**Background**
Component distributors and contract programming houses receive surface-mount parts in trays, but their customers' placement lines want them on reels. Taping by hand is slow, and parts end up turned the wrong way. A small machine builder wants an automatic tray-to-tape taping machine, which it will make to order for single customers, about 60 a year. Customers change packages often, so a change of job must need no new machine parts beyond small, cheap ones.

**Goals**
- Take parts from trays, turn them to the required orientation, set them in carrier tape, seal them in and wind the tape up.
- Reach 3,000 parts an hour with 5 mm parts in 12 mm tape.
- Handle parts of up to 20 g.
- Check every pocket before it is closed.
- Run unattended through at least 15 stacked trays of 0.5 kg each, and collect the empties.

**Constraints**
- Trays: JEDEC thin outline, 322.6 x 135.9 mm over the tabs, 7.62 mm high, 6.35 mm nesting pitch.
- Carrier tape to EIA-481, 12 to 56 mm wide, from supply reels of up to 480 mm. Finished reels are 13 inch.
- Heat-seal cover tape on 76 mm cores, sealed at up to 200 °C.
- Supply: single phase, 220 V, 50 Hz, 1,000 W; compressed air at 0.5 MPa.
- Floor space with guards shut: 1,600 mm wide, 1,400 mm deep. Height with guards open: 2,000 mm.
- Mass below 600 kg, for ordinary workshop floors and a pallet truck.
- Opening a guard must stop the drives and cut the heaters.
- Factory cost below €25,000, bought parts included. Nothing may depend on tooling that 60 machines a year can't repay.

---

## What the brief comes down to

Three things size the machine: the time for one part, a full tray stack, and tape that changes width by 44 mm. Twenty trays, more than the 15 asked for, weigh 20 x 0.5 = 10 kg. A 20 g part weighs 0.20 N.

## Design decisions

**1. The tray moves in y, the head only in x.** A fixed tray would need a second head axis with about 300 mm of travel. A shuttle brings each row under the nozzle line instead, so the head needs one horizontal axis. The same shuttle runs 751 mm between a full stack in front and an empties stack behind.

**2. The feeder runs front to back, partly on a wing.** It is 1,165 mm long. Laid across the width, with the monitor shelf reaching about 500 mm out at the left, it would take 1,665 mm and miss the 1,600 mm limit. The cabinet stays 900 mm wide, and a 325 mm wing carries the front stack.

**3. Four nozzles.** The longest trip, 326 mm at 800 mm/s and 5 m/s², takes 0.57 s. I allow 0.24 s for a pick, 0.5 s for each placement with its tape step and seal, and 10 s for a tray change. With 176 parts in a tray:
- two nozzles need 2 x 0.57 + 0.24 + 2 x 0.5 = 2.38 s a pair, about 2,900 an hour: too slow;
- four need 3.38 s a group, about 4,000 an hour.

The nozzles stand 28 mm apart, which is two 14 mm tray cells, so four parts can be picked at once. The 26 mm valve units still fit side by side.

**4. Air lifts and small hollow motors.** Four servo lifts would cost four more drives. The heights are fixed, so 10 mm cylinders with 25 mm stroke do it: nozzles come down to 95 mm above the deck for both tray and tape, and sprung holders take up the rest. A hollow-shaft stepper turns each nozzle and passes the vacuum. The 3.4 mm mouth holds 9.08 mm² x 60 kPa = 0.54 N.

**5. A funnel centres the part; one camera checks it.** An upward camera could correct each pick, but adds a camera and a stop. A stainless funnel over the pocket has a 5.2 mm opening for a 5 mm part and a 30° flare, and takes in a part 1.3 mm off centre. It is a laser-cut change part with a milled flare. The camera looks down 120 mm further along the tape, before sealing. In 56 mm tape the pockets lie about 21 mm further forward, out of a fixed camera's axis, so slots in its arm let it move 22 mm across, as much as the track shifts. While placing, the head cover stays 16 mm from the camera's axis.

**6. Traverse: low steel beam, ball screw, 400 W servo.** The 20 mm beam passes over the feeder between the stacks. A 20 mm lead gives 800 mm/s at 2,400 rpm. The torque of 1.27 N m gives 2π x 0.85 x 1.27 / 0.020 = 340 N. With about 10 kg to accelerate, rotating parts included, 5 m/s² needs 50 N. The limit sensors switch 9 mm before the ends; stopping from full speed at 1,000 N peak takes 3.2 mm, plus 4 mm for 5 ms of delay.

**7. Shuttle: 12 x 10 ball screw.** At 300 mm/s it turns at 1,800 rpm. Its longest free length is about 800 mm; with a 10 mm root the whirl limit is 15.1 x 10⁷ x 10 / 800², or about 2,360 rpm. A 5 mm lead would need 3,600 rpm. The 1.2 N m stepper peaks at 640 N. A leaf spring presses the tray against three pins, and a post at each stack opens it.

**8. Stacks: lift, then fingers.** A 32 mm cylinder pulls four rods up through the deck: 691 mm² x 0.5 MPa = 346 N, against 126 N for 10 kg of trays and 2.8 kg of lift. A middle stop, one nesting pitch below the top, separates the trays. Four sprung fingers hold the stack when air fails. Each carries 25 N, and as a free 1.5 mm cantilever it would droop about 2 mm. So it lies 0.3 mm above the stack frame and settles on it, with only 1.7 mm overhanging.

**9. The track widens from the front and shifts back.** The pocket line moves away from the tape's rear edge as tape gets wider. A hand screw moves the front rail 44 mm. The whole track then slides up to 22 mm on dowels, which keeps the pocket line under the nozzles. Width takes 35 turns of the knob; a motor isn't worth its cost here.

**10. Tape drive.** A 50-tooth wheel advances 200 mm a turn, straight from a 1.2 N m stepper: 0.9 N m rated / 31.8 mm = 28 N at the tape. The take-up runs at 30 rpm, or 157 mm/s on an empty hub, faster than the 100 mm/s index; a 0.3 N m magnetic clutch slips.

**11. Sealing.** Each edge has a 60 x 1 mm hardened blade with an 80 W cartridge. 58 N on 60 mm² gives about 1 MPa. At 12 mm pitch each pocket is pressed five times, so each press can be short. Steatite spacers separate the hot shoe from its aluminium arm. Slots set the blade on the cover tape's edge.

**12. Steel deck on six pads.** The deck is 20 mm S235, milled to 19 mm, and weighs about 125 kg. Taken as a strip over 860 mm, it sags 0.09 mm under its own weight; 10 mm plate would sag 0.31 mm, and 40 mm plate would add about 138 kg to a machine of about 500 kg and break the mass limit. It lies only on six post caps, faced to one plane after welding, so the welded frame doesn't bend it.

**13. Guards.** Coded switches on hood and tray door, and the emergency stop, feed a safety relay. It drops two contactors in series, which feed drives and heaters, cuts the nozzle motors' 24 V, and opens an air dump valve. Ejectors stay on, so nozzles keep their parts. Two 250 N gas springs on levers of about 78 mm give 39 N m to hold the open hood, which needs less than 20 N m.

## Making it, 60 a year

- **Frame:** sawn 40 x 40 x 4 tube and laser-cut plate, welded and powder-coated.
- **Panels, enclosure, hood:** mostly 2 mm DC01, laser-cut and bent; flanges stiffen the cabinet panels.
- **Deck, beam, legs:** milled S235, with reamed dowel holes.
- **Track rails:** milled C45, blackened. Ledges, shims and pinwheel: laser-cut stainless 304.
- **Head plate, saddle, bearing blocks, feeder walls and stack frames:** 6061, milled or laser-cut and drilled; the first three are then black anodised, the feeder parts stay bright.
- **Seal shoes:** O1 tool steel, milled, hardened and ground on the blade.
- **Nozzles, shafts, rollers:** turned.
- **Bought:** motors, screws, guides, cylinders, valves, camera, controls, gas springs.

## Assembly, cables and service

1. Weld and coat the frame; fit feet, castors, supply spindle and backplate with electrics.
2. Build lifts, shuttle and feeder on the deck at the bench, then bolt it down.
3. Build the track with drive, sealers, camera and take-up as one unit; bolt it on.
4. Fit beam, screw, servo, head and cable chain.
5. Lower the enclosure with its controls; fit hood and monitor.
6. Fit the doors, load tapes and trays, teach positions.

Most cables and hoses from the cabinet to the stations above rise through five deck bushes; the head's lines run in the chain. The backplate is reached through two rear doors, the vision computer through the wing door. Empties leave by the rear tray door. The air unit hangs outside, where its bowls can be drained.

## Check against the brief

- **3,000 parts an hour:** to be tested. Estimate 4,000 when four parts are picked together; about 3,000, with no reserve, when tray pitch forces single picks.
- **20 g parts:** to be tested. Suction holds 0.54 N against 0.20 N, but at a friction of 0.3 the part slips sideways at about 5 m/s², just the planned rate. So for parts above 12 g the controller halves the ramps to 2.5 m/s², which keeps a factor of two against slipping. Upward, a 20 g part lets go at (0.54 - 0.20) / 0.020 = 17 m/s², so the lifts' throttles must be set well below that.
- **Pocket check:** met for 12 mm tape; the camera stands before the sealer. To be tested for wide tape: the slots in its arm bring the camera over the pockets up to 56 mm; the test must show that the widest pocket is seen whole.
- **15 trays:** met for the stacks: 15 trays stand 14 x 6.35 + 7.62 = 97 mm high, and the 128 mm guides hold 20. The finished reel has little reserve: 15 trays of 176 parts at 12 mm pitch fill 31.7 m of tape, and in layers of 2.2 mm a 13 inch reel with a 100 mm hub takes about 35 m. Deeper pockets, a longer pitch or fuller trays need a reel change on the way. Question to the buyer: may jobs that outfill one reel, here those with layers above 35 x 2.2 / 31.7 = 2.4 mm, stop for a new one?
- **Trays, tape and reels:** met: the front rail's 44 mm covers 12 to 56 mm, a 480 mm supply reel hangs 87 mm clear of the floor, and the cover-tape hub is 76 mm. Funnel, pocket cover and cover guide, all small, are changed to suit.
- **200 °C seal:** 80 W heats each 0.11 kg shoe by 180 K in 0.11 x 460 x 180 / 80 = 114 s, before losses; seal strength to be tested.
- **1,000 W:** to be tested. Ratings add up to 1,051 W, but the traverse needs only 50 N x 0.8 m/s / 0.85 = 47 W of the servo's 400 W, plus friction. That makes about 700 W before the losses of drives and supplies, which must be worked out before release.
- **0.5 MPa air:** met for the tray lift, 346 N against 126 N. Each sealer gets 170 mm² x 0.5 MPa = 85 N for its 58 N, so its return spring and friction must take less than 27 N; the cylinder's data have to confirm that.
- **Floor space:** met, about 1,460 x 1,250 mm over the feet, with the monitor in its working place. The tray door sweeps 320 mm behind.
- **Height:** met, about 1,800 mm at the open hood's handle.
- **Mass:** met, about 500 kg.
- **Guards stop drives and heaters:** missed as long as the front stack and the left opening have no guards (see the weak spots). The circuit does it for hood and tray door; the hatch and service doors have no switches and are screwed shut. Stopping time to be tested.
- **€25,000:** not costed; the parts list must be priced before release. Cut and bent sheet, air lifts, the funnel and hand width setting serve it. No made piece needs a mould or die of its own.

**Weak spots:** the front stack stands outside the enclosure, and the 262 x 350 mm opening around the feeder lets a hand in; it needs a further guard before sale, and so does the tape's opening in the left wall. In front, that is a hinged cover over stack and opening with its own coded switch on the safety relay, so loading trays will stop the machine; on the left, a fixed guard that keeps fingers off the hot shoes and an arm from reaching the head. Two things have to be worked out first. In front, only 4 mm lie between the hood's edge and the opened fingers of the stack, so the cover's left side needs another way past them, and something must hold the cover open. On the left, the slack tape sinks from 95 mm above the deck to a roller 29 mm below it, so a narrow slot won't do, and the guard has to enclose the loop or close round the tape before the shoes. The model has neither of these guards, nor the cover's switch. The shoes also stay hot after the hood opens; they need a shield and a warning sign, which aren't drawn yet. The nozzle motors run open loop, so a lost step shows only at the camera.

design.py (build123d, millimetres) builds the pieces and their assembly, and ends with product, the parts list, where each made piece names the folder of its shop programs. Part 1 of 6:

FILE: design.py
"""Automatic tray-to-tape taping machine with four nozzles and vision."""

import functools
import math
from collections import defaultdict

from build123d import *


# ---------------------------------------------------------------- sizes
# Cabinet
WIDTH, DEPTH = 900, 800
WING_X, WING_Y = 575, -410  # the wing's left and front faces
RECESS = 160  # the lower front stands back for the supply reel
CLEARANCE, DECK_Z, DECK_T = 100, 770, 19  # the deck is 20 plate, milled flat on both faces
TUBE, TUBE_WALL, TUBE_R, CAP_T = 40, 4, 5, 16
CAP_PROUD = 1  # the deck lies only on the six head caps, which are faced after welding
MID_RAIL_Y = 380
FLOOR_Z, FLOOR_T = 104, 12
SHEET, PANEL_FLANGE, DOOR_GAP = 2, 20, 2
BUSH_D, CABLE_Y = 50, MID_RAIL_Y + 56  # cable bushes, over the ducts
WING_BUSH_X, WING_BUSH_Z = 800, 220
CASTORS = [(147, 230), (768, -330), (147, 725), (768, 725)]
ISOLATOR_Z, ISOLATOR_WINDOW, ISOLATOR_SUNK = 645, 70, 28
FAN_Y, FAN_Z, FAN_PITCH = 640, 560, 105
DECK_UNDER = DECK_Z - DECK_T
FRAME_TOP = DECK_UNDER - CAP_PROUD
PANEL_Z, PANEL_H = (CLEARANCE + FRAME_TOP) / 2, FRAME_TOP - CLEARANCE - 2 * TUBE
FLOOR_TOP = FLOOR_Z + FLOOR_T

# Enclosure and hood; heights above the deck
KNEE_Z, ROOF_Y, ROOF_Z, ROUND_R = 542, 180, 602, 20
POST_W, CONSOLE_X, CONSOLE_Z, BUTTON_POST_X, CONSOLE_DEPTH = 65, 580, 350, 842, 60
HINGE_Y, HINGE_RISE, HINGE_X, HOOD_OPEN = 320, 4, (150, 495), 95
HINGE_BEAM_W, HINGE_BEAM_H, HINGE_BEAM_WALL, HINGE_BEAM_R = 50, 25, 3, 4  # a tube under the roof's edge; it bears the gas springs' 300 N
HOOD_GAP, HOOD_RIB, RIB_T, HOOD_FOOT, PAD_T = 2, 18, 3, 3, 6
WINDOW_W, WINDOW_LOW, WINDOW_HIGH, PANE_T, PANE_LAP = 390, 75, 480, 5, 20
HANDLE_PITCH, HANDLE_Z = 112, 32
PANEL_AT, TOUCH_W, TOUCH_H = (722, 452), 200, 146
BUTTON_X, BUTTON_TOP, BUTTON_PITCH, BUTTON_HOLE = 871, 499, 44, 22.5
MONITOR_LEAD = (25, 392)
TOWER_AT, TOWER_POLE, TOWER_BASE, TOWER_TIER = (25, 205), 165, 88, 50
STAY_TOP, STAY_FEET = (-74, -43), ((60, 444), (35, 372))  # gas spring pins: on the hood from its hinge, on the cheeks
STAY_BOSS, STAY_EYE, SHOULDER_THREAD = 12, 9, 11  # ISO 7379: an 8 mm shoulder has 11 of M6
STAY_NECK, STAY_GUIDE = 12, 25  # from a rod's eye to its shut tube; the rod's guide and seal in the tube
HATCH_X, HATCH_W, HATCH_Z, HATCH_H, HATCH_LAP = (270, 700), 320, 250, 390, 28  # a screwed hatch, and a door behind the rear stack
TRAY_DOOR_OPEN, MAGNET_T = 170, 4.5
GUARD_L, GUARD_W, GUARD_H, GUARD_SEAT, GUARD_PITCH, GUARD_GAP = 44, 14, 13, 11, 28, 4  # a guard switch or its actuator, and the air between them
HOOD_X0, HOOD_X1 = POST_W + HOOD_GAP, CONSOLE_X - HOOD_GAP
HOOD_MID = (HOOD_X0 + HOOD_X1) / 2

# Monitor and shelf
MONITOR_AT, MONITOR_TURN, MONITOR_W, MONITOR_H, MONITOR_T, VESA = (-273, -20, 1503), 21, 437, 258, 47, 100
SHELF_W, SHELF_D, SHELF_TILT, SHELF_X, HANGER_DROP, HANGER_T = 395, 200, 25, -27, 172, 4
ARM_Y, ARM_Z = 230, 1256

# Tape track; y from the tape's rear edge, z from the deck. Tape: EIA-481, 12 to 56 wide
EDGE_Y, TAPE_W, TAPE_T, WIDTH_TRAVEL = 127, 12, 0.3, 44
SPROCKET_Y, SPROCKET_PITCH, POCKET_Y, POCKET_PITCH = -1.75, 4, -7.25, 12
BASE_T, LEDGE_Z, RAIL_TOP, RAIL_BACK, RAIL_FRONT = 10, 95, 95.6, 12, -26.5
LEDGE_X0, LEDGE_X1, LEDGE_W, LEDGE_T = 138, 544, 15, 3
LEDGE_REACH, LEDGE_SET = (4, 1.5), (0.6, 5)  # under the tape's rear and front edges; the least, for the widest pockets, and the most, for tapes with two rows of holes
EDGE_PLAY, COVER_TAPE_W, STRIP_T = 0.1, 9.3, 1
PART_W, FUNNEL_W, POCKET_W, FUNNEL_T, FUNNEL_FLARE, FUNNEL_L = 5, 5.2, 5.4, 3, 2.1, 24  # the funnel is a change part for each package
INDEX_X, SEAL_X, LIGHT_X, CAMERA_X, PLACE_X, DRUM_X = 100, 190, 395, 412, 532, 570  # the head stays clear of the camera while it places
PINWHEEL_TEETH, PINWHEEL_T = 50, 1
INDEX_FLANGE_D, INDEX_FLANGE_Z, PINWHEEL_SCREW_R = 32, -6, 11.5  # drill and tap pass 6 clear of the shaft
REEL_SHAFT_FLANGE_D, DISC_SCREW_R = 36, 14  # likewise
SHOE_TOP = 128
SEAL_STROKE, SEAL_RESERVE, SEAL_SET, ARM_T = 10, 5, (-1, 4), 10  # the shoe meets the tape before its pistons bottom; it is set so far out and in
SEAL_GUIDE_X, SEAL_GUIDE_Z, SEAL_ARM_Z, SHOE_SCREW_Z, INSULATOR_D = -38, 76, 106, 121, 10
WIDTH_SCREW_X, CENTRING_X, WIDTH_SCREW_Z, WIDTH_LEAD, BAR_T = 385, 183, 22, 1.25, 14
GUIDE_X, GUIDE_Z, TRACK_SLOT = (225, 470), 30, 6.03  # the slots slide on 6 mm dowels
CAMERA_POST_X, CAMERA_Z = 322, 388
ROLLER_D, DANCER_D, DRUM_D, AXLE, COVER_AXLE, DRAG_SPRING = 22, 40, 76, 70, 100, 20
DRUM_CORE, DANCER_CORE, DANCER_T, TREAD = 50, 24, 3, 1  # the pockets hang free between the treads
DANCER_AXLE, DANCER_NUT_HOLE, SENSOR_STANDOFF = 80, 14, 35
DRUM_FLANGE_DEPTHS, DANCER_FLANGE_DEPTHS = (3, 5, 13), (2, 3, 8.5)  # of flare, rim and hub; the dancer's rear flange follows the widest tape back to its plate
DRUM_BUSH_D, DRUM_BUSH_L = 12, 12  # ISO 2795, 8 x 12 x 12
COVER_REEL_AT, COVER_ROLL_D = (117, 354), 115
COVER_ROLLERS, COVER_WAYS = [(260, 294), (230, 263), (269, 172), (262, 110)], (-1, 1, -1, -1)  # the tape passes them clockwise (-1) or anticlockwise
LOOP_ROLLER = (-31, -40)  # the slack tape lies on it until the take-up starts
TAKE_UP_AT, TAKE_UP_D, TAKE_UP_HUB, ARBOR = (-305, 32), 330, 100, 12.7
SUPPLY_AT, SUPPLY_D, SUPPLY_WOUND, SUPPLY_W, DANCER_AT = (250, 327), 480, 340, 88, (574, 512)
TAPE_Z = LEDGE_Z + 0.2  # the tape's middle plane
PINWHEEL_R = PINWHEEL_TEETH * SPROCKET_PITCH / math.tau
INDEX_Z, DRUM_Z = TAPE_Z - PINWHEEL_R, TAPE_Z - DRUM_D / 2 - 0.25
RAIL_SIDE = RAIL_BACK - POCKET_Y  # from the pocket line to either rail's outer face
BAR_Y = RAIL_FRONT - WIDTH_TRAVEL

# Traverse and head
HEAD_X, HEAD_Z, SADDLE_X = 510, 865, 498
TRAVERSE, OVERTRAVEL, HOME = (-80, 320), 9, -40  # it works from -20 to 306, the last column of a 14-column tray; the limits switch so far before the ends
SCREW_BEHIND, BEAM_Z, BEAM_T, BEAM_X0, BEAM_X1, BEAM_Y0, BEAM_Y1 = 120, 896, 20, 325, 892, -56, 72
X_SCREW_Z, X_LEAD, X_RAIL_Y, X_BLOCK_H, LEG_X = 26, 20, 40, 52, (368, 840)
BELT_CENTRES, BELT_SET, PULLEY_D = 105, 1.5, 30.7  # 310-5M belt on 20-tooth pulleys
FIXED_T, FLOATING_T, BLOCK_AT, GUIDE_H = 25, 14, 27, 16  # bearing blocks and 15 mm guides
NOZZLE_COUNT, NOZZLE_PITCH, NOZZLE_STROKE = 4, 28, 25
HEAD_W, HEAD_FRONT, HEAD_LOW, HEAD_HIGH, HEAD_PLATE_Y, HEAD_PLATE_T, HEAD_TOP = 124, -45, 45, 188, 26, 8, 196
CHAIN_Y, CHAIN_W, CHAIN_H, CHAIN_PITCH, CHAIN_LINKS, CHAIN_FIXED_X, CHAIN_SHELF = 222, 36, 22, 30, 14, 588, 190
HEAD_BOARD, HEAD_BOARD_HOLES, LIGHT_BOARD, LIGHT_BOARD_HOLES, BOARD_T = (84, 62), (56, 52), (76, 24), 66, 1.6
NOZZLE_Y = EDGE_Y + POCKET_Y
HEAD_BACK = HEAD_PLATE_Y + HEAD_PLATE_T

# Tray feeder. Trays: JEDEC Publication 95, thin outline
TRAY_W, TRAY_L, TRAY_H, TRAY_NEST, TRAY_CELL, TRAYS = 135.9, 315, 7.62, 6.35, 14, 13
TRAY_OVER_TABS, TRAY_TAB_W, TRAY_CHAMFER, TRAY_SKIRT, TRAY_BOSS = 322.6, 92.1, 3, 1.65, 1.9  # the boss stands so far inside the edge, and nests in the next tray's skirt
NOTCH_W, NOTCH_H, TRAY_POCKET = 25.4, 2.54, 2.2
FEEDER_X, FEEDER_W, FEEDER_H, FEEDER_T, FEEDER_Y0, FEEDER_Y1 = 714, 180, 100, 10, -365, 780
GROOVE_Z, GROOVE_W, GROOVE_DEPTH = 46, 4, 1.5  # along the walls, for sensor brackets
STACK_Y = (-168, 583)  # the rear stack takes the empties
ANGLE_W, ANGLE_T, GUIDE_FLARE, KEY_R, STACK_PLAY = 20, 10, 6, 4, (0.3, 0.5)  # the stack guides, and their play beside a tray's side and end
STACK_FRAME_T, GUIDE_TOP, FINGER_Y, FINGER_STROKE, FINGER_T, FINGER_REACH = 6, 234, 110.5, 8, 1.5, 1.4
SHUTTLE_Y, SHUTTLE_TOP, Y_SCREW_Z, Y_LEAD, Y_RAIL_X, Y_FIXED, Y_FLOATING = 140, 89, 42, 10, 29, -243, 652
LIFT_STROKE, LIFT_ROD_X, LIFT_ROD_Y, YOKE_Z = 25, 60, 90, -128
CLAMP_X, CLAMP_T, CLAMP_LEAN, CLAMP_FREE, RELEASE_D, RELEASE_AT = 76, 0.5, 10, 4, 20, (63, 154)  # the tray clamp, and the post that opens it at each stack
SENSOR_HOLES = (-92, 535)  # in the deck, on the feeder's middle line
FINGER_Z = FEEDER_H + STACK_FRAME_T + 0.3
STACK_Z = FINGER_Z + FINGER_T - NOTCH_H
BLADE_Z = FINGER_Z + (FINGER_T - NOTCH_H) / 2 - LIFT_STROKE  # fully up, and at the middle stop one tray lower, a notch is centred on the fingers

# Electrics
BACKPLATE_T, BACKPLATE_W, DIN_Z, DRIVE_Z, DUCT_Z, DUCT_L = 4, 780, (565, 405), 225, (650, 485, 325), 560

# Materials and finishes
STEEL, DC01, ALU, STAINLESS, ACETAL = "mild steel S235", "steel DC01", "aluminium 6061-T6", "stainless steel 303", "acetal (POM)"
PALE, BLACK, BRIGHT = "#dededa paint", "black anodised", "aluminium"

# ---------------------------------------------------------------- where the stations stand
X, Y, Z = Vector(1, 0, 0), Vector(0, 1, 0), Vector(0, 0, 1)
HERE, HALF_TURN = Location(), Rot(0, 0, 180)
Z_TO_BACK, Z_TO_FRONT, Z_TO_RIGHT, Z_TO_LEFT = Rot(-90, 0, 0), Rot(90, 0, 0), Rot(0, 90, 0), Rot(0, -90, 0)

DECK = Pos(0, 0, DECK_Z)
DECK_BUSHES = [(70, CABLE_Y), (560, CABLE_Y), (FEEDER_X + 48, -326), (230, CABLE_Y), (834, CABLE_Y)]
SLOPE = Pos(0, 0, KNEE_Z) * Rot(math.degrees(math.atan2(ROOF_Z - KNEE_Z, ROOF_Y)), 0, 0)  # on the enclosure
HOOD_SHUT = Pos(0, HINGE_Y, ROOF_Z + HINGE_RISE)  # on the enclosure
HOOD = DECK * HOOD_SHUT * Rot(-HOOD_OPEN, 0, 0)
MONITOR = Pos(MONITOR_AT) * Rot(0, 0, MONITOR_TURN)
SHELF = MONITOR * Pos(SHELF_X, MONITOR_T, -HANGER_DROP) * Rot(SHELF_TILT, 0, 0)
TRACK = DECK * Pos(0, EDGE_Y, 0)
SEALERS = [TRACK * Pos(SEAL_X, POCKET_Y, 0) * turn for turn in (HERE, HALF_TURN)]
SHOE_TOPS = [Pos((at * Pos(0, 9.5, SHOE_TOP)).position) for at in SEALERS]
LIGHTS = [TRACK * Pos(LIGHT_X, POCKET_Y, 0) * turn for turn in (HERE, HALF_TURN)]
LIGHT_BOARDS = [at * Pos(0, RAIL_SIDE, 114) * Z_TO_FRONT for at in LIGHTS]
INDEX = TRACK * Pos(INDEX_X, RAIL_BACK, INDEX_Z) * Z_TO_BACK
TAKE_UP = TRACK * Pos(TAKE_UP_AT[0], RAIL_BACK + ARM_T, TAKE_UP_AT[1]) * Z_TO_BACK
SUPPLY = Pos(SUPPLY_AT[0], RECESS + SHEET + ARM_T, SUPPLY_AT[1]) * Z_TO_BACK
SPINDLES = [INDEX, TAKE_UP, SUPPLY]
COVER_REEL = TRACK * Pos(COVER_REEL_AT[0], RAIL_BACK, COVER_REEL_AT[1]) * Z_TO_FRONT
ROLLERS = [TRACK * Pos(x, RAIL_BACK, z) * Z_TO_FRONT for x, z in COVER_ROLLERS + [LOOP_ROLLER]]
DRUM = TRACK * Pos(DRUM_X, EDGE_PLAY, DRUM_Z) * Z_TO_FRONT
DANCER = Pos(DANCER_AT[0], RECESS - DANCER_T, DANCER_AT[1]) * Z_TO_FRONT
GANTRY = Pos(0, NOZZLE_Y + SCREW_BEHIND, BEAM_Z)
SADDLE = GANTRY * Pos(SADDLE_X, 0, 0)
X_SCREW = GANTRY * Plane((BEAM_X0, 0, X_SCREW_Z), x_dir=Y, z_dir=X).location
SERVO = X_SCREW * Pos(BELT_CENTRES, 0, 0)
HEAD = Pos(HEAD_X, NOZZLE_Y, HEAD_Z)
NOZZLES = [HEAD * Pos((k - (NOZZLE_COUNT - 1) / 2) * NOZZLE_PITCH, 0, 0) for k in range(NOZZLE_COUNT)]
VALVE_BOARD = HEAD * Pos(0, HEAD_BACK + 8, 128) * Z_TO_BACK
FEEDER = DECK * Pos(FEEDER_X, 0, 0)
STACKS = [FEEDER * Pos(0, y, 0) for y in STACK_Y]
FINGERS = [at * turn * Pos(FEEDER_W / 2, y, 0) for at in STACKS for turn in (HERE, HALF_TURN) for y in (-FINGER_Y, FINGER_Y)]
SHUTTLE = FEEDER * Pos(0, SHUTTLE_Y, 0)
Y_SCREW = FEEDER * Plane((0, Y_FIXED, Y_SCREW_Z), x_dir=-X, z_dir=Y).location
BACKPLATE = Pos(WIDTH / 2, MID_RAIL_Y + TUBE / 2 + BACKPLATE_T, 0)


# ---------------------------------------------------------------- features
CUT = Mode.SUBTRACT
PIECES, TAPPED, FITTED = {}, [], defaultdict(list)
PITCH = {2: 0.4, 3: 0.5, 4: 0.7, 5: 0.8, 6: 1, 8: 1.25, 10: 1.5, 12: 1.75, 16: 2}
CLEAR = {2: 2.4, 3: 3.4, 4: 4.5, 5: 5.5, 6: 6.6, 8: 9, 10: 11, 12: 13.5, 16: 17.5}
TAP_DRILL = {2: 1.6, 3: 2.5, 4: 3.3, 5: 4.2, 6: 5, 8: 6.8, 10: 8.5, 12: 10.2, 16: 14}
COUNTERBORE = {2: 4.3, 3: 6, 4: 8, 5: 9.5, 6: 11, 8: 14, 10: 17.5}
HEAD_D = {2: 3.8, 3: 5.5, 4: 7, 5: 8.5, 6: 10, 8: 13, 10: 16}
CLINCH = {3: (4.2, 6.3, 1.5), 4: (5.4, 7.9, 2)}  # shank, body and its height
THIN = {"Earth washer": 0.6, "Earth lug": 1, "Washer M3": 0.5, "Washer M5": 1}
LEAD_IN, FLARE, DOWEL_D, DOWEL_L = 0.5, 30, 6, 16
DOWEL_ZONE, BLOCK_ZONE = 0.02, 0.015  # position tolerances of dowel holes: in plates and rails; in legs and bearing blocks
# These sizes clamp thin metal and stretch too little to stay tight; they are bought with a polyamide patch on the thread.
PATCHED = ("Button screw M3x6", "Button screw M3x8", "Button screw M4x6", "Button screw M4x8", "Cap screw M3x6", "Cap screw M4x8", "Cap screw M6x12")


def piece(make):
    """Builds a piece once, and keeps the list of its threads with it."""
    @functools.cache
    def built(*sizes):
        TAPPED.clear()
        part = make(*sizes)
        part.threads = list(TAPPED)
        return part
    return built


def made(name, material, finish, make, *sizes, **words):
    PIECES[name] = (make, sizes, {"folder": name.lower().replace(" ", "_").replace("-", "_"), "material": material, "finish": finish, **words})


def bought(name, sold_as, finish, grams, make, *sizes, **words):
    PIECES[name] = (make, sizes, {"bought": sold_as, **({"finish": finish, "grams": grams} if grams else {}), **words})


def shape(name):
    make, sizes, _ = PIECES[name]
    return make(*sizes)


def corners(a, b):
    """The four corners of a rectangle about the origin, a and b from its middle."""
    return [(-a, -b), (a, -b), (a, b), (-a, b)]


def circle(r, count, start=0):
    return [(r * math.cos(math.radians(start + 360 * k / count)), r * math.sin(math.radians(start + 360 * k / count))) for k in range(count)]


def block(x0, x1, y0, y1, z0, z1, mode=Mode.ADD):
    with Locations((x0, y0, z0)):
        Box(x1 - x0, y1 - y0, z1 - z0, align=Align.MIN, mode=mode)


def rods(d, starts, way, length, mode=Mode.ADD):
    """Cylinders from each start along way."""
    with Locations(*[Plane(start, z_dir=way) for start in starts]):
        Cylinder(d / 2, length, align=(Align.CENTER, Align.CENTER, Align.MIN), mode=mode)


def rod(d, z0, z1, mode=Mode.ADD):
    rods(d, [(0, 0, z0)], Z, z1 - z0, mode)


def bores(d, mouths, way, depth):
    """Holes for fits, each with its lead-in chamfer."""
    rods(d, mouths, way, depth, CUT)
    with Locations(*[Plane(mouth, z_dir=way) for mouth in mouths]):
        Cone(d / 2 + LEAD_IN, d / 2, LEAD_IN, align=(Align.CENTER, Align.CENTER, Align.MIN), mode=CUT)


def outline(points, plane=Plane.XY):
    """A sketch through corners (u, v) or (u, v, radius)."""
    with BuildSketch() as sketch:
        Polygon(*[p[:2] for p in points], align=None)
        for p in points:
            if len(p) > 2 and p[2]:
                fillet(sketch.vertices().sort_by_distance((p[0], p[1], 0))[0], p[2])
    return plane * sketch.sketch


def plate(plane, points, t, mode=Mode.ADD):
    extrude(outline(points, plane), t, dir=plane.z_dir, mode=mode)


def rectangle(u0, u1, v0, v1, r=0):
    return [(u0, v0, r), (u1, v0, r), (u1, v1, r), (u0, v1, r)]


def slots(plane, middles, length, width, t, angle=0):
    """Cuts round-ended slots."""
    with BuildSketch() as sketch:
        with Locations(*middles):
            SlotOverall(length, width, rotation=angle)
    extrude(plane * sketch.sketch, t, dir=plane.z_dir, mode=CUT)


def at_x(x):
    return Plane.YZ.offset(x)


def at_y(y):
    """The plane of (x, z) sketches at y; they are extruded toward the front."""
    return Plane.XZ.offset(-y)


def at_z(z):
    return Plane.XY.offset(z)


def flare(u0, u1, top, depth, r=0):
    """Widens the mouth of a square opening into a funnel; r is the radius of the opening's corners."""
    wide = depth * math.tan(math.radians(FLARE))
    for plane in (at_x(u0 + r), at_y(u1 - r)):
        plate(plane, [(u0, top - depth), (u1, top - depth), (u1 + wide, top), (u0 - wide, top)], u1 - u0 - 2 * r, CUT)
    with Locations(*[(x, y, top - depth) for x in (u0 + r, u1 - r) for y in (u0 + r, u1 - r)]):
        Cone(r, r + wide, depth, align=(Align.CENTER, Align.CENTER, Align.MIN), mode=CUT)


def inset(path, by, r):
    """A bent path moved to its left; r holds the radii of the path's own bends, first for those to the left, then for those to the right."""
    points, out = [Vector(*p[:2]) for p in path], []
    for k, p in enumerate(points):
        a = (p - points[k - 1] if k else points[1] - p).normalized()
        b = (points[k + 1] - p).normalized() if k + 1 < len(points) else a
        moved = p + Z.cross(a + b) * (by / (1 + a.dot(b)))
        turn = a.cross(b).Z
        out.append((moved.X, moved.Y, 0 if abs(turn) < 1e-9 else max(r[turn < 0] + (by if turn < 0 else -by), 0)))
    return out


def folded(plane, path, width, t=SHEET, r=None):
    """Bent sheet: path is one face's section, the metal lies to its left, and r is the inside radius."""
    radii = ((r or t) + t, r or t)
    plate(plane, inset(path, 0, radii) + inset(path, t, radii)[::-1], width)


def turned(profile, edge=0.5, mode=Mode.ADD):
    """Revolves corners (diameter, z), listed anticlockwise, about z, and breaks the square outer edges."""
    points, out = [Vector(d / 2, z) for d, z in profile], []
    for k, p in enumerate(points):
        a, b = p - points[k - 1], points[(k + 1) % len(points)] - p
        sharp = edge and p.X and a.cross(b).Z > 0 and abs(a.dot(b)) < 1e-9 and min(a.length, b.length) > 2.5 * edge
        out += [p - a.normalized() * edge, p + b.normalized() * edge] if sharp else [p]
    revolve(outline([(p.X, p.Y) for p in out], Plane.XZ), Axis.Z, mode=mode)


def stepped(z, steps, bore=0, edge=0.5):
    """A shaft from z through steps (diameter, z at its end)."""
    profile = [(bore, z)]
    for d, end in steps:
        profile += [(d, z), (d, end)]
        z = end
    turned(profile + [(bore, z)], edge)


def thread(d, start, end, male=False, pitch=None):
    TAPPED.append({"male": male, "d": d, "pitch": pitch or PITCH[d], "from": [round(v, 3) for v in Vector(start)], "to": [round(v, 3) for v in Vector(end)]})


def band(wheels, t):
    """The section of a tape that runs round wheels (u, v, radius); a negative radius is passed clockwise. It starts and ends on a tangent."""
    sides = []
    for off in (t / 2, -t / 2):
        ends = []
        for (u0, v0, r0), (u1, v1, r1) in zip(wheels, wheels[1:]):
            gap = Vector(u1 - u0, v1 - v0)
            right = gap.normalized().rotate(Axis.Z, -90 - math.degrees(math.asin((r1 - r0) / gap.length)))
            ends.append((Vector(u0, v0) + right * (r0 + off), Vector(u1, v1) + right * (r1 + off)))
        edges = [Edge.make_line(a, b) for a, b in ends]
        edges += [Edge.make_tangent_arc(b, b - a, c) for (a, b), (c, _) in zip(ends, ends[1:])]
        sides.append((edges, ends[0][0], ends[-1][1]))
    (outer, a0, a1), (inner, b0, b1) = sides
    return Face(Wire(outer + inner + [Edge.make_line(a0, b0), Edge.make_line(a1, b1)]))


class Screws:
    """A pattern of like screws. seats: where the heads bear; way: where the shanks point; places: the stations that have the pattern.
    kind: Cap, Button or Set, or the name of another threaded piece; grip: a nut stands so far behind the seat; clinch: a clinch nut does;
    under: what lies under each head, from the head inward."""

    def __init__(self, d, length, way, seats, places, kind="Cap", grip=0, clinch=0, under=()):
        self.d, self.length, self.way = d, length, way
        self.places = places if isinstance(places, list) else [places]
        self.seats = [Plane(seat, z_dir=-way).location for seat in seats]
        name = f"{kind} screw M{d}x{length}" if kind in ("Cap", "Button", "Set") else kind
        if name != kind:
            standard = f"{dict(Cap='ISO4762', Button='ISO7380', Set='ISO4026')[kind]} M{d}x{length}"
            bought(name, standard + " with thread lock patch" * (name in PATCHED), None, 0, make_screw, kind, d, length)
        self.screws = self.fit(name, HERE)
        self.washers = [self.fit(washer, Pos(0, 0, -sum(THIN[w] for w in under[:k + 1]))) for k, washer in enumerate(under)]
        self.nuts = self.fit(f"Nut M{d}", Pos(0, 0, -grip) * Rot(180, 0, 0)) if grip else []
        self.clinched = self.fit(f"Clinch nut M{d}", Pos(0, 0, -clinch) * Rot(180, 0, 0)) if clinch else []
        if grip:
            bought(f"Nut M{d}", f"ISO4032 M{d}", None, 0, make_nut, d)
        if clinch:
            bought(f"Clinch nut M{d}", f"CLINCH M{d}", None, 0, make_clinch_nut, d)

    def fit(self, name, shift):
        names = []
        for place in self.places:
            FITTED[name] += [place * seat * shift for seat in self.seats]
            names.append([f"{name}-{len(FITTED[name]) - k}" for k in reversed(range(len(self.seats)))])
        return names

    def names(self, *which):
        return [name for group in (self.screws, self.nuts, self.clinched, *self.washers) for k, names in enumerate(group) if not which or k in which for name in names]

    def passes(self, within):
        """For each screw that meets the piece being built: its seat, its way, and where it enters and leaves the metal."""
        part = BuildPart._get_context().part
        for seat in [within.inverse() * place * seat for place in self.places for seat in self.seats] if within else self.seats:
            at, way = seat.position, -Plane(seat).z_dir
            hits = sorted({round((point - at).dot(way), 4) for point, _ in part.find_intersection_points(Axis(at, way))})
            walls = [(a, b) for a, b in zip(hits[::2], hits[1::2]) if b > 0.01 and a < self.length - 0.01]
            if walls:
                yield at, way, *walls[0]


class Dowels:
    """A pattern of dowels. seats: on the joint's face; way: out of the piece that they are pressed into; proud: how far they stand out of it."""

    def __init__(self, way, seats, place, proud=DOWEL_L / 2):
        self.seats = [place * Plane(seat, z_dir=way).location for seat in seats]
        self.names = [f"Dowel-{len(FITTED['Dowel']) + k + 1}" for k in range(len(seats))]
        FITTED["Dowel"] += [seat * Pos(0, 0, proud - DOWEL_L) for seat in self.seats]


def ream(*patterns, within):
    """Dowel holes: through a plate, or blind with the drill's room behind the reamer."""
    part = BuildPart._get_context().part
    for seat in [Plane(within.inverse() * seat) for dowels in patterns for seat in dowels.seats]:
        for way in [way for way in (seat.z_dir, -seat.z_dir) if part.is_inside(seat.origin + way)]:
            wall = min(depth for point, _ in part.find_intersection_points(Axis(seat.origin, way)) if (depth := (point - seat.origin).dot(way)) > 1)
            bores(DOWEL_D, [seat.origin], way, wall if wall < 21 else DOWEL_L / 2 + 1)
            if wall >= 21:
                rods(DOWEL_D - 0.3, [seat.origin], way, DOWEL_L / 2 + 2.5, CUT)


def cylinder(d, at, way, a, b):
    return Solid.make_cylinder(d / 2, b - a, Plane(at + way * a, z_dir=way))


def clear(*patterns, within=None):
    """Clearance holes, counterbored where the head lies in the piece. within: the piece's place, if the patterns belong to another station."""
    holes = []
    for screws in patterns:
        for at, way, a, b in screws.passes(within):
            holes.append(cylinder(CLEAR[screws.d], at, way, a, b))
            if a < -0.01:
                holes.append(cylinder(COUNTERBORE[screws.d], at, way, a, 0))
    add(holes, mode=CUT)


def clinch(*patterns, within=None):
    """Holes for clinch nuts."""
    add([cylinder(CLINCH[screws.d][0], *hole) for screws in patterns for hole in screws.passes(within)], mode=CUT)


def tap(*patterns, within=None):
    """Tapped holes; a blind one runs on past the screw's tip and ends in the drill's point."""
    holes = []
    for screws in patterns:
        d, pitch, core = screws.d, PITCH[screws.d], TAP_DRILL[screws.d]
        point = core / 2 / math.tan(math.radians(59))
        for at, way, a, b in screws.passes(within):
            end = a + math.ceil(screws.length - a + 1.5 * pitch)
            floor = end + math.ceil(2 * pitch)
            end = b if floor > b - 0.01 else end
            holes.append(cylinder(d, at, way, a, end))
            if floor + point + 1 < b:
                holes += [cylinder(core, at, way, end, floor), Solid.make_cone(core / 2, 0, point, Plane(at + way * floor, z_dir=way))]
            elif end < b:
                holes.append(cylinder(core, at, way, end, b))
            thread(d, at + way * a, at + way * end)
    add(holes, mode=CUT)


# ---------------------------------------------------------------- standard parts
@piece
def make_screw(kind, d, length):
    with BuildPart() as screw:
        shank = [(0, -length), (0.77 * d, -length), (d, 0.12 * d - length), (d, 0)]
        head = {"Cap": [(HEAD_D[d], 0), (HEAD_D[d], 0.9 * d), (0.9 * HEAD_D[d], d)], "Set": [],
                "Button": [(1.9 * d, 0), (1.9 * d, 0.08 * d), (1.6 * d, 0.3 * d), (0.9 * d, 0.55 * d)]}[kind]
        top = (shank + head)[-1][1]
        turned(shank + head + [(0, top)], 0)
        plate(at_z(top - 0.4 * d), circle({"Cap": 0.46, "Button": 0.36, "Set": 0.29}[kind] * d, 6), 0.4 * d, CUT)
    return screw.part


@piece
def make_nut(d):
    flats, height = {4: (7, 3.2), 5: (8, 4.7), 6: (10, 5.2), 16: (24, 14.8)}[d]
    with BuildPart() as nut:
        plate(Plane.XY, circle(flats / math.sqrt(3), 6), height)
        rod(d, 0, height, CUT)
    return nut.part


@piece
def make_clinch_nut(d):
    shank, body, height = CLINCH[d]
    with BuildPart() as nut:
        stepped(-0.9, [(shank, 0), (body, height)], d, 0)
    return nut.part


@piece
def make_earth_lug():
    with BuildPart() as lug:
        plate(Plane.XY, rectangle(-4.5, 14, -4.5, 4.5, 4), THIN["Earth lug"])
        rod(4.3, 0, THIN["Earth lug"], CUT)
    return lug.part


@piece
def make_ring(bore, outside, height):
    with BuildPart() as ring:
        stepped(0, [(outside, height)], bore, 0.3)
    return ring.part


@piece
def make_washer(bore, outside, t):
    with BuildPart() as washer:
        stepped(0, [(outside, t)], bore, 0)
    return washer.part


@piece
def make_ring_nut(d, pitch, outside, height):
    with BuildPart() as nut:
        plate(Plane.XY, circle(outside / 2, 8), height)
        rod(d, 0, height, CUT)
        thread(d, (0, 0, 0), (0, 0, height), pitch=pitch)
    return nut.part


@piece
def make_standoff(d, height, stud):
    with BuildPart() as standoff:
        plate(Plane.XY, circle(d * 1.1, 6), height)
        rod(d, -stud, 0)
        rod(d, max(height - 12, 1.5), height, CUT)
        thread(d, (0, 0, 0), (0, 0, -stud), True)
        thread(d, (0, 0, height), (0, 0, max(height - 12, 1.5)))
    return standoff.part


@piece
def make_shoulder_screw(length):
    with BuildPart() as screw:
        stepped(-SHOULDER_THREAD, [(6, 0), (7.97, length), (13, length + 5.5)], edge=0.3)
        plate(at_z(length + 2.5), circle(2.3, 6), 3, CUT)
        thread(6, (0, 0, 0), (0, 0, -SHOULDER_THREAD), True)
    return screw.part


@piece
def make_pin(d, length):
    with BuildPart() as pin:
        stepped(0, [(d, length)], edge=0.6)
    return pin.part


@piece
def make_knob_screw(d, length, head, height):
    with BuildPart() as screw:
        stepped(-length, [(d, 0), (head, height)])
        thread(d, (0, 0, 0), (0, 0, -length), True)
    return screw.part


@piece
def make_cable_bush(d, wall, length):
    with BuildPart() as bush:
        stepped(-length, [(d, 0), (d + 3 * wall, 2)], d - 2 * wall, 0.3)
    return bush.part


bought("Bearing inner ring", "BEARING 6000", None, 0, make_ring, 10, 15.1, 8)
bought("Bearing outer ring", "BEARING 6000", None, 0, make_ring, 15.7, 26, 8)
bought("Thrust inner ring", "angular-contact ball bearing 7000, 10 x 26 x 8", "steel", 6, make_ring, 10, 15.1, 8)
bought("Thrust outer ring", "angular-contact ball bearing 7000, 10 x 26 x 8", "steel", 13, make_ring, 15.3, 26, 8)
bought("Long standoff", "hexagon standoff M4 x 65, male and female", "zinc steel", 24, make_standoff, 4, 65, 8)
bought("Short standoff", "hexagon standoff M4 x 45, male and female", "zinc steel", 17, make_standoff, 4, 45, 14)
bought("Guard standoff", "hexagon standoff M4 x 25, male and female", "zinc steel", 10, make_standoff, 4, 25, 8)
bought("Board standoff", "hexagon standoff M3 x 8, male and female", "brass", 2, make_standoff, 3, 8, 6)
bought("Sensor standoff", "hexagon standoff M3 x 35, male and female", "zinc steel", 8, make_standoff, 3, SENSOR_STANDOFF, 6)
bought("Roller axle", "shoulder screw ISO 7379 8 x 70, M6", "steel", 34, make_shoulder_screw, AXLE)
bought("Dancer axle", "shoulder screw ISO 7379 8 x 80, M6", "steel", 38, make_shoulder_screw, DANCER_AXLE)
bought("Cover axle", "shoulder screw ISO 7379 8 x 100, M6", "steel", 46, make_shoulder_screw, COVER_AXLE)
bought("Stay pin", "shoulder screw ISO 7379 8 x 10, M6", "steel", 10, make_shoulder_screw, STAY_EYE + 1)
bought("Thumb screw", "knurled thumb screw M4 x 12", "black plastic", 4, make_knob_screw, 4, 12, 14, 8)
bought("Door magnet", "pot magnet 16 with M4 stud, 20 N", "zinc steel", 8, make_knob_screw, 4, 6, 16, MAGNET_T)
bought("Dowel", f"ISO2338 {DOWEL_D}x{DOWEL_L}", None, 0, make_pin, DOWEL_D, DOWEL_L)
bought("Centring screw", "knob screw M6 x 50, knob 28", "black plastic", 19, make_knob_screw, 6, 50, 28, 12)
bought("Bumper", "rubber bumper 12 x 10 with M4 stud", "black rubber", 3, make_knob_screw, 4, 6, 12, 10)
bought("Long bumper", "rubber bumper 12 x 18 with M4 stud", "black rubber", 4, make_knob_screw, 4, 6, 12, 18)
bought("Cable bush", "snap-in nylon cable bush, 50 mm hole", "black plastic", 8, make_cable_bush, BUSH_D, 2.5, 12)
bought("Small bush", "snap-in nylon cable bush, 12 mm hole", "black plastic", 1, make_cable_bush, 12, 1, 8)
bought("Earth lug", "ring terminal M4 for an earth wire", "brass", 1.1, make_earth_lug)
bought("Earth washer", "serrated lock washer DIN 6798 A, M4", "zinc steel", 0.15, make_ring, 4.3, 8, THIN["Earth washer"])
bought("Washer M3", "ISO7089 M3", None, 0, make_washer, 3.2, 7, THIN["Washer M3"])
bought("Washer M5", "ISO7089 M5", None, 0, make_washer, 5.3, 10, THIN["Washer M5"])
bought("Ring nut", "ring nut M22 x 1", "black plastic", 3, make_ring_nut, 22, 1, 30, 5)
bought("Tower nut", "lock nut M16 x 1.5", "zinc steel", 10, make_ring_nut, 16, 1.5, 24, 5)
bought("Bearing nut", "bearing lock nut M10 x 1", "blackened steel", 5, make_ring_nut, 10, 1, 15, 7)
bought("Foot nut", "ISO4032 M16", None, 0, make_nut, 16)


# ---------------------------------------------------------------- cabinet
HALF = TUBE / 2
LEFT, RIGHT, WING_LEFT = HALF, WIDTH - HALF, WING_X + HALF  # the tubes' centre lines
FRONT, REAR, WING_FRONT = RECESS + HALF, DEPTH - HALF, WING_Y + HALF
LOW, HIGH = CLEARANCE + HALF, FRAME_TOP - HALF
POSTS = [(LEFT, FRONT), (LEFT, REAR), (RIGHT, REAR), (RIGHT, FRONT), (WING_LEFT, WING_FRONT), (RIGHT, WING_FRONT)]
CROSS_L, SIDE_L, WING_CROSS_L, WING_SIDE_L = RIGHT - LEFT - TUBE, REAR - FRONT - TUBE, RIGHT - WING_LEFT - TUBE, FRONT - WING_FRONT - TUBE
WING_DOOR_L, WING_MID = -WING_Y - TUBE, (WING_X + WIDTH) / 2
RAILS = {  # name: length, places
    "Post": (FRAME_TOP - CLEARANCE - 2 * CAP_T, [Pos(x, y, CLEARANCE + CAP_T) for x, y in POSTS]),
    "Cross rail": (CROSS_L, [Pos(TUBE, y, z) * Z_TO_RIGHT for y in (FRONT, REAR) for z in (LOW, HIGH)]),
    "Middle rail": (CROSS_L, [Pos(TUBE, MID_RAIL_Y, HIGH) * Z_TO_RIGHT]),
    "Side rail": (SIDE_L, [Pos(x, FRONT + HALF, z) * Z_TO_BACK for x in (LEFT, RIGHT) for z in (LOW, HIGH)]),
    "Wing cross rail": (WING_CROSS_L, [Pos(WING_LEFT + HALF, WING_FRONT, z) * Z_TO_RIGHT for z in (LOW, HIGH)]),
    "Wing side rail": (WING_SIDE_L, [Pos(x, WING_FRONT + HALF, z) * Z_TO_BACK for x, z in ((RIGHT, LOW), (RIGHT, HIGH), (WING_LEFT, LOW))]),
    "Wing lintel": (WING_DOOR_L, [Pos(WING_LEFT, WING_FRONT + HALF, HIGH) * Z_TO_BACK]),
    "Front rail": (RIGHT - HALF - TUBE_WALL, [Pos(TUBE_WALL, HALF, HIGH) * Z_TO_RIGHT]),
    "Overhang rail": (RECESS - TUBE, [Pos(LEFT, TUBE, HIGH) * Z_TO_BACK]),
}


def facing(x, y, inward, z=PANEL_Z):
    """The place of a panel: its outer face at the origin, y up and z inward."""
    return Plane((x, y, z), x_dir=Z.cross(inward), z_dir=inward).location


FRONT_PANEL, WING_PANEL = facing(WIDTH / 2, RECESS, Y), facing(WING_MID, WING_Y, Y)
LEFT_PANEL, RIGHT_PANEL = facing(0, (FRONT + REAR) / 2, X), facing(WIDTH, (FRONT + REAR) / 2, -X)
WING_SIDE_PANEL = facing(WIDTH, (FRONT + WING_FRONT) / 2, -X)
DOORS = [facing(WIDTH / 2 + side * CROSS_L / 4, DEPTH, -Y, PANEL_Z - DOOR_GAP / 2) for side in (-1, 1)] + [facing(WING_X, -WING_DOOR_L / 2, X, PANEL_Z - DOOR_GAP / 2)]
PULL_Y, TAB_X, TAB_T, TAB_HOLE = 232, 130, 12, 13
DOOR_TABS = [door * Pos(0, DOOR_GAP / 2, 0) * turn * Pos(x, -PANEL_H / 2, 0) for door in DOORS for turn in (HERE, HALF_TURN) for x in (-TAB_X, TAB_X)]
ISOLATOR = facing(WING_MID, WING_Y + ISOLATOR_SUNK, Y, ISOLATOR_Z)
FAN = facing(SHEET, FAN_Y, X, FAN_Z)
AIR_UNIT = facing(WIDTH, 280, X, 470)  # outside, where a hand reaches its knobs and its bowls drain
BLOW_COUPLER = facing(0, 235, -X, 495)
MAINS_GLAND = facing(WIDTH, 700, X, 200)
MAINS_PLUG = Pos(905, 545, 0) * HALF_TURN
COMPUTER = Pos(WING_MID, -200, FLOOR_TOP)
CABLE_BUSHES = [DECK * Pos(x, y, 0) for x, y in DECK_BUSHES] + [Pos(WING_BUSH_X, y, WING_BUSH_Z) * Z_TO_FRONT for y in (TUBE_R, RECESS)]
CABLE_BUSHES += [BACKPLATE * Pos(x - WIDTH / 2, 0, z) * Z_TO_BACK for x, z in ((WING_BUSH_X, WING_BUSH_Z), (760, 660))]  # cable ways to the front
SENSOR_LEAD = Pos(520, RECESS, 580) * Z_TO_FRONT
# Earth screws, z out of the metal: backplate, frame, deck, enclosure, hood and both shoes
EARTH_POINTS = [BACKPLATE * Pos(230, 0, 250) * Z_TO_BACK * Rot(0, 0, -90), Pos(690, 520, FLOOR_TOP) * Rot(0, 0, -90), Pos(700, 465, DECK_UNDER) * Rot(180, 0, 90),
                DECK * Pos(SHEET + PAD_T, 380, 540) * Z_TO_RIGHT * Rot(0, 0, 90), HOOD * Pos(HOOD_X0 + 45, -45, -HINGE_RISE - SHEET - PAD_T) * Rot(180, 0, -90), *[at * Pos(10, 0, 0) for at in SHOE_TOPS]]

DECK_BOLTS = Screws(10, 20, -Z, [(x, y, -11) for x, y in POSTS], DECK)
FRONT_RAIL_SCREWS = Screws(5, 8, Z, [(x, HALF, FRAME_TOP - TUBE) for x in (124, 230)], HERE, "Button")  # they stand in the holes for an accessory
FOOT_STEMS = Screws(16, 40, Z, [(x, y, CLEARANCE - 14.8) for x, y in POSTS], HERE, "Levelling foot")
CASTOR_STEMS = Screws(12, FLOOR_T, Z, [(x, y, FLOOR_Z) for x, y in CASTORS], HERE, "Castor fork")
DOOR_SCREWS = Screws(4, 8, Z, [(x, y + DOOR_GAP / 2, -THIN["Earth washer"]) for x, y in corners(TAB_X, PANEL_H / 2 - TAB_HOLE)], DOORS, "Button", under=["Earth washer"])  # they earth the doors
EARTH_SCREWS = Screws(4, 6, -Z, [(0, 0, THIN["Earth washer"] + THIN["Earth lug"])], EARTH_POINTS, under=["Earth washer", "Earth lug"])
ISOLATOR_SCREWS = Screws(4, 10, -Z, [(x, y, SHEET) for x, y in corners(18, 18)[::2]], ISOLATOR)
FAN_SCREWS = Screws(4, 35, Z, [(x, y, -SHEET) for x, y in corners(FAN_PITCH / 2, FAN_PITCH / 2)], FAN, "Button", SHEET + 25)
AIR_UNIT_SCREWS = Screws(5, 10, Z, [(0, y, -SHEET) for y in (-25, -60)], AIR_UNIT, "Button")
COMPUTER_SCREWS = Screws(4, 10, -Z, [(x, y, 2) for x, y in corners(100, 110)], COMPUTER)
DANCER_SCREWS = Screws(4, 8, -Z, [(8, y, 0) for y in (40, 110)], DANCER, clinch=DANCER_T + SHEET)
SPINDLE_SCREWS = Screws(4, 14, -Z, [(x, y, 6) for x, y in circle(22, 4)], SPINDLES)
BACKPLATE_TOP_SCREWS = Screws(4, 8, -Y, [(x, 0, HIGH) for x in (-280, 0, 280)], BACKPLATE)
BACKPLATE_FOOT_SCREWS = Screws(6, 12, -Z, [(x, 25, FLOOR_TOP + BACKPLATE_T) for x in (-372, 372)], BACKPLATE)


@piece
def make_rail(name):
    length, places = RAILS[name]
    with BuildPart() as rail:
        plate(Plane.XY, rectangle(-HALF, HALF, -HALF, HALF, TUBE_R), length)
        plate(Plane.XY, rectangle(*(TUBE_WALL - HALF, HALF - TUBE_WALL) * 2, TUBE_R - TUBE_WALL), length, CUT)
        if name in ("Middle rail", "Front rail"):
            tap(BACKPLATE_TOP_SCREWS, FRONT_RAIL_SCREWS, within=places[0])
    return rail.part


@piece
def make_cap(t, d):
    """Closes a tube; tapped for a foot or a deck bolt."""
    with BuildPart() as cap:
        plate(Plane.XY, rectangle(-HALF, HALF, -HALF, HALF, TUBE_R), t)
        if d:
            rod(d, 0, t, CUT)
            thread(d, (0, 0, t), (0, 0, 0))
    return cap.part


@piece
def make_floor(x0, x1, y0, y1):
    with BuildPart() as floor:
        plate(at_z(FLOOR_Z), rectangle(x0, x1, y0, y1, 3), FLOOR_T)
        tap(CASTOR_STEMS, COMPUTER_SCREWS, BACKPLATE_FOOT_SCREWS, EARTH_SCREWS, within=HERE)
    return floor.part


def tray(w, h):
    """A panel with four flanges and relieved corners."""
    relief = 2 * SHEET + 0.5
    for plane, across, along in ((Plane.XZ, w, h), (Plane.YZ, h, w)):
        folded(plane.offset(relief - along / 2), [(-across / 2, PANEL_FLANGE), (-across / 2, 0), (across / 2, 0), (across / 2, PANEL_FLANGE)], along - 2 * relief)


def local(place, point):
    return (place.inverse() * Pos(point)).position


def world(place, *point):
    return tuple((place * Pos(*point)).position)


def heading(place, way):
    return tuple((place * Pos(way)).position - place.position)


@piece
def make_front_panel():
    with BuildPart() as panel:
        tray(CROSS_L, PANEL_H)
        rods(REEL_SHAFT_FLANGE_D + 4, [local(FRONT_PANEL, (SUPPLY_AT[0], RECESS, SUPPLY_AT[1]))], Z, SHEET, CUT)
        rods(BUSH_D, [local(FRONT_PANEL, (WING_BUSH_X, RECESS, WING_BUSH_Z))], Z, SHEET, CUT)
        rods(22, [local(FRONT_PANEL, SENSOR_LEAD.position)], Z, SHEET, CUT)
        rods(DANCER_NUT_HOLE, [local(FRONT_PANEL, (DANCER_AT[0], RECESS, DANCER_AT[1]))], Z, SHEET, CUT)
        clinch(DANCER_SCREWS, SUPPLY_SENSOR_STANDOFFS, within=FRONT_PANEL)
    return panel.part


@piece
def make_left_panel():
    with BuildPart() as panel:
        tray(SIDE_L, PANEL_H)
        fan = local(LEFT_PANEL, FAN.position)
        slots(Plane.XY, [(fan.X, fan.Y + 10 * k) for k in range(-4, 5)], 90, 5, SHEET)
        rods(16.2, [local(LEFT_PANEL, BLOW_COUPLER.position)], Z, SHEET, CUT)
        clear(FAN_SCREWS, within=LEFT_PANEL)
    return panel.part


@piece
def make_right_panel():
    with BuildPart() as panel:
        tray(SIDE_L, PANEL_H)
        slots(Plane.XY, [(x, 120 + 12 * k) for x in (-170, -60) for k in range(9)], 90, 5, SHEET)
        rods(16.2, [local(RIGHT_PANEL, at) for at in (MAINS_GLAND.position, *[world(AIR_UNIT, x, 25, 0) for x in (-25, 25)])], Z, SHEET, CUT)
        clear(AIR_UNIT_SCREWS, within=RIGHT_PANEL)
    return panel.part


@piece
def make_wing_side_panel():
    with BuildPart() as panel:
        tray(WING_SIDE_L, PANEL_H)
        slots(Plane.XY, [(x, -220 + 12 * k) for x in (30, 140) for k in range(6)], 90, 5, SHEET)
    return panel.part


@piece
def make_wing_panel():
    with BuildPart() as panel:
        tray(WING_CROSS_L, PANEL_H)
        w, y = ISOLATOR_WINDOW / 2, ISOLATOR_Z - PANEL_Z
        plate(Plane.XY, rectangle(-w, w, y - w, y + w, 1), SHEET, CUT)
    return panel.part


@piece
def make_door(w):
    with BuildPart() as door:
        tray(w - 2 * DOOR_GAP, PANEL_H - DOOR_GAP)
        plate(Plane.XY, rectangle(-42, 42, PULL_Y - 14, PULL_Y + 14, 2), SHEET, CUT)
        clear(DOOR_SCREWS)
    return door.part


@piece
def make_door_pull():
    with BuildPart() as pull:
        plate(at_z(-2), rectangle(-48, 48, PULL_Y - 19, PULL_Y + 19, 4), 2)
        plate(Plane.XY, rectangle(-42, 42, PULL_Y - 14, PULL_Y + 14, 2), 14)
        plate(at_z(-2), rectangle(-39, 39, PULL_Y - 11, PULL_Y + 11, 2), 14, CUT)
    return pull.part


@piece
def make_door_tab():
    """Welded to a rail; it reaches over the door's flange to its face."""
    with BuildPart() as tab:
        plate(at_x(-TAB_T / 2), [(0, 23), (7, 23), (7, SHEET), (19, SHEET), (19, 35), (0, 35)], TAB_T)
        tap(DOOR_SCREWS, within=DOOR_TABS[0])
    return tab.part


@piece
def make_bulkhead():
    x0, x1, step = WING_X + 2, WIDTH - TUBE, CLEARANCE + TUBE + 4
    with BuildPart() as bulkhead:
        plate(at_y(TUBE_R + SHEET), [(WING_X + TUBE + 1, FLOOR_TOP), (x1, FLOOR_TOP), (x1, HIGH - HALF), (x0, HIGH - HALF), (x0, step), (WING_X + TUBE + 1, step)], SHEET)
        rods(BUSH_D, [(WING_BUSH_X, TUBE_R, WING_BUSH_Z)], Y, SHEET, CUT)
    return bulkhead.part


@piece
def make_isolator_pocket():
    w, lip = ISOLATOR_WINDOW / 2 + 4, SHEET - ISOLATOR_SUNK
    with BuildPart() as pocket:
        for plane in (Plane.XZ, Plane.YZ):
            folded(plane.offset(2.5 - w), [(w + SHEET, lip), (w + SHEET, SHEET), (-w - SHEET, SHEET), (-w - SHEET, lip)], 2 * w - 5)
        rod(BUTTON_HOLE, 0, SHEET, CUT)
        clear(ISOLATOR_SCREWS)
    return pocket.part


@piece
def make_isolator():
    with BuildPart() as isolator:
        plate(at_z(-10), rectangle(-32, 32, -32, 32, 4), 10)
        rod(22, 0, 50)
        tap(ISOLATOR_SCREWS)
    return isolator.part


@piece
def make_isolator_knob():
    with BuildPart() as knob:
        stepped(-20, [(58, -10)], edge=2)
        plate(at_z(-34), rectangle(-7, 7, -29, 29, 5), 14)
    return knob.part


@piece
def make_spindle_plate():
    with BuildPart() as bar:
        block(-40, 40, SUPPLY_AT[1] - PANEL_Z - 275, SUPPLY_AT[1] - PANEL_Z + 275, -ARM_T, 0)
        rod(24, -ARM_T, 0, CUT)
        tap(SPINDLE_SCREWS)
    return bar.part

@piece
def make_levelling_foot():
    floor = CLEARANCE - 14.8
    with BuildPart() as foot:
        turned([(0, -40), (16, -40), (16, floor - 42), (26, floor - 36), (30, floor - 30), (74, floor - 22), (80, floor - 18), (80, floor - 8), (76, floor - 7), (76, floor), (0, floor)], 0)
        thread(16, (0, 0, floor - 45), (0, 0, -40), True)
    return foot.part


@piece
def make_castor_fork():
    with BuildPart() as fork:
        stepped(-FLOOR_T, [(12, 0), (56, 16)])
        for y in (-15, 18):
            plate(at_y(y), [(-20, 16), (22, 16), (22, 76, 8), (-2, 76, 8)], 3)
        rods(8, [(10, -18, 66)], Y, 36)
        thread(12, (0, 0, 0), (0, 0, -FLOOR_T), True)
    return fork.part


@piece
def make_castor_wheel():
    with BuildPart() as wheel:
        rods(66, [(10, -13, 66)], Y, 26)
        fillet(wheel.edges().filter_by(GeomType.CIRCLE), 5)
        rods(8, [(10, -13, 66)], Y, 26, CUT)
    return wheel.part


@piece
def make_deck():
    with BuildPart() as deck:
        plate(at_z(-DECK_T), [(0, 0, 3), (WING_X, 0, 3), (WING_X, WING_Y, 3), (WIDTH, WING_Y, 3), (WIDTH, DEPTH, 3), (0, DEPTH, 3)], DECK_T)
        slots(at_z(-DECK_T), [(DRUM_X + DRUM_D / 2 - 2, EDGE_Y - 14)], 90, 22, DECK_T, 90)  # the tape comes up here
        rods(BUSH_D, [(x, y, 0) for x, y in DECK_BUSHES], -Z, DECK_T, CUT)
        rods(12, [(FEEDER_X, y, 0) for y in SENSOR_HOLES], -Z, DECK_T, CUT)
        bores(16, [local(DECK, at.position) for at in LIFT_BUSHES], -Z, DECK_T)
        ream(LEG_DOWELS, Y_BLOCK_DOWELS, Y_RAIL_DOWELS, TRACK_DOWELS, within=DECK)
        clear(DECK_BOLTS, LEG_FOOT_SCREWS, WALL_FOOT_SCREWS, RELEASE_SCREWS, within=DECK)
        tap(TRACK_BOLTS, CENTRING_BLOCK_SCREWS, Y_RAIL_SCREWS, Y_BLOCK_BOLTS, SENSOR_SCREWS, LIFT_CYLINDER_SCREWS, LUG_SCREWS, SEAL_VALVE_SCREWS, EARTH_SCREWS, within=DECK)
    return deck.part


for name in RAILS:
    made(name, STEEL, PALE, make_rail, name)
made("Head cap", STEEL, PALE, make_cap, CAP_T + CAP_PROUD, 10)
made("Foot cap", STEEL, PALE, make_cap, CAP_T, 16)
made("End cap", STEEL, PALE, make_cap, TUBE_WALL, 0)
made("Floor", STEEL, PALE, make_floor, TUBE, WIDTH - TUBE, RECESS + TUBE, DEPTH - TUBE)
made("Wing floor", STEEL, PALE, make_floor, WING_X + TUBE, WIDTH - TUBE, WING_Y + TUBE, RECESS)
made("Front panel", DC01, PALE, make_front_panel)
made("Left panel", DC01, PALE, make_left_panel)
made("Right panel", DC01, PALE, make_right_panel)
made("Wing side panel", DC01, PALE, make_wing_side_panel)
made("Wing panel", DC01, PALE, make_wing_panel)
made("Rear door", DC01, PALE, make_door, CROSS_L / 2)
made("Wing door", DC01, PALE, make_door, WING_DOOR_L)
made("Door tab", STEEL, PALE, make_door_tab)
made("Bulkhead", DC01, PALE, make_bulkhead)
made("Isolator pocket", DC01, PALE, make_isolator_pocket)
made("Spindle plate", STEEL, PALE, make_spindle_plate)
made("Deck", STEEL, "nickel", make_deck)
bought("Door pull", "snap-in flush pull 96 x 38", "#a8a8a4 plastic", 15, make_door_pull)
bought("Isolator", "rotary mains isolator switch, 2 poles, 20 A", "#e8dcc0 plastic", 130, make_isolator)
bought("Isolator knob", "rotary mains isolator switch, 2 poles, 20 A", "#c8281e plastic", 20, make_isolator_knob)
bought("Levelling foot", "levelling foot 80, M16 stem", "zinc steel", 650, make_levelling_foot)
bought("Castor fork", "swivel castor 66, M12 stem", "zinc steel", 330, make_castor_fork)
bought("Castor wheel", "swivel castor 66, M12 stem", "#4a3430 plastic", 110, make_castor_wheel)
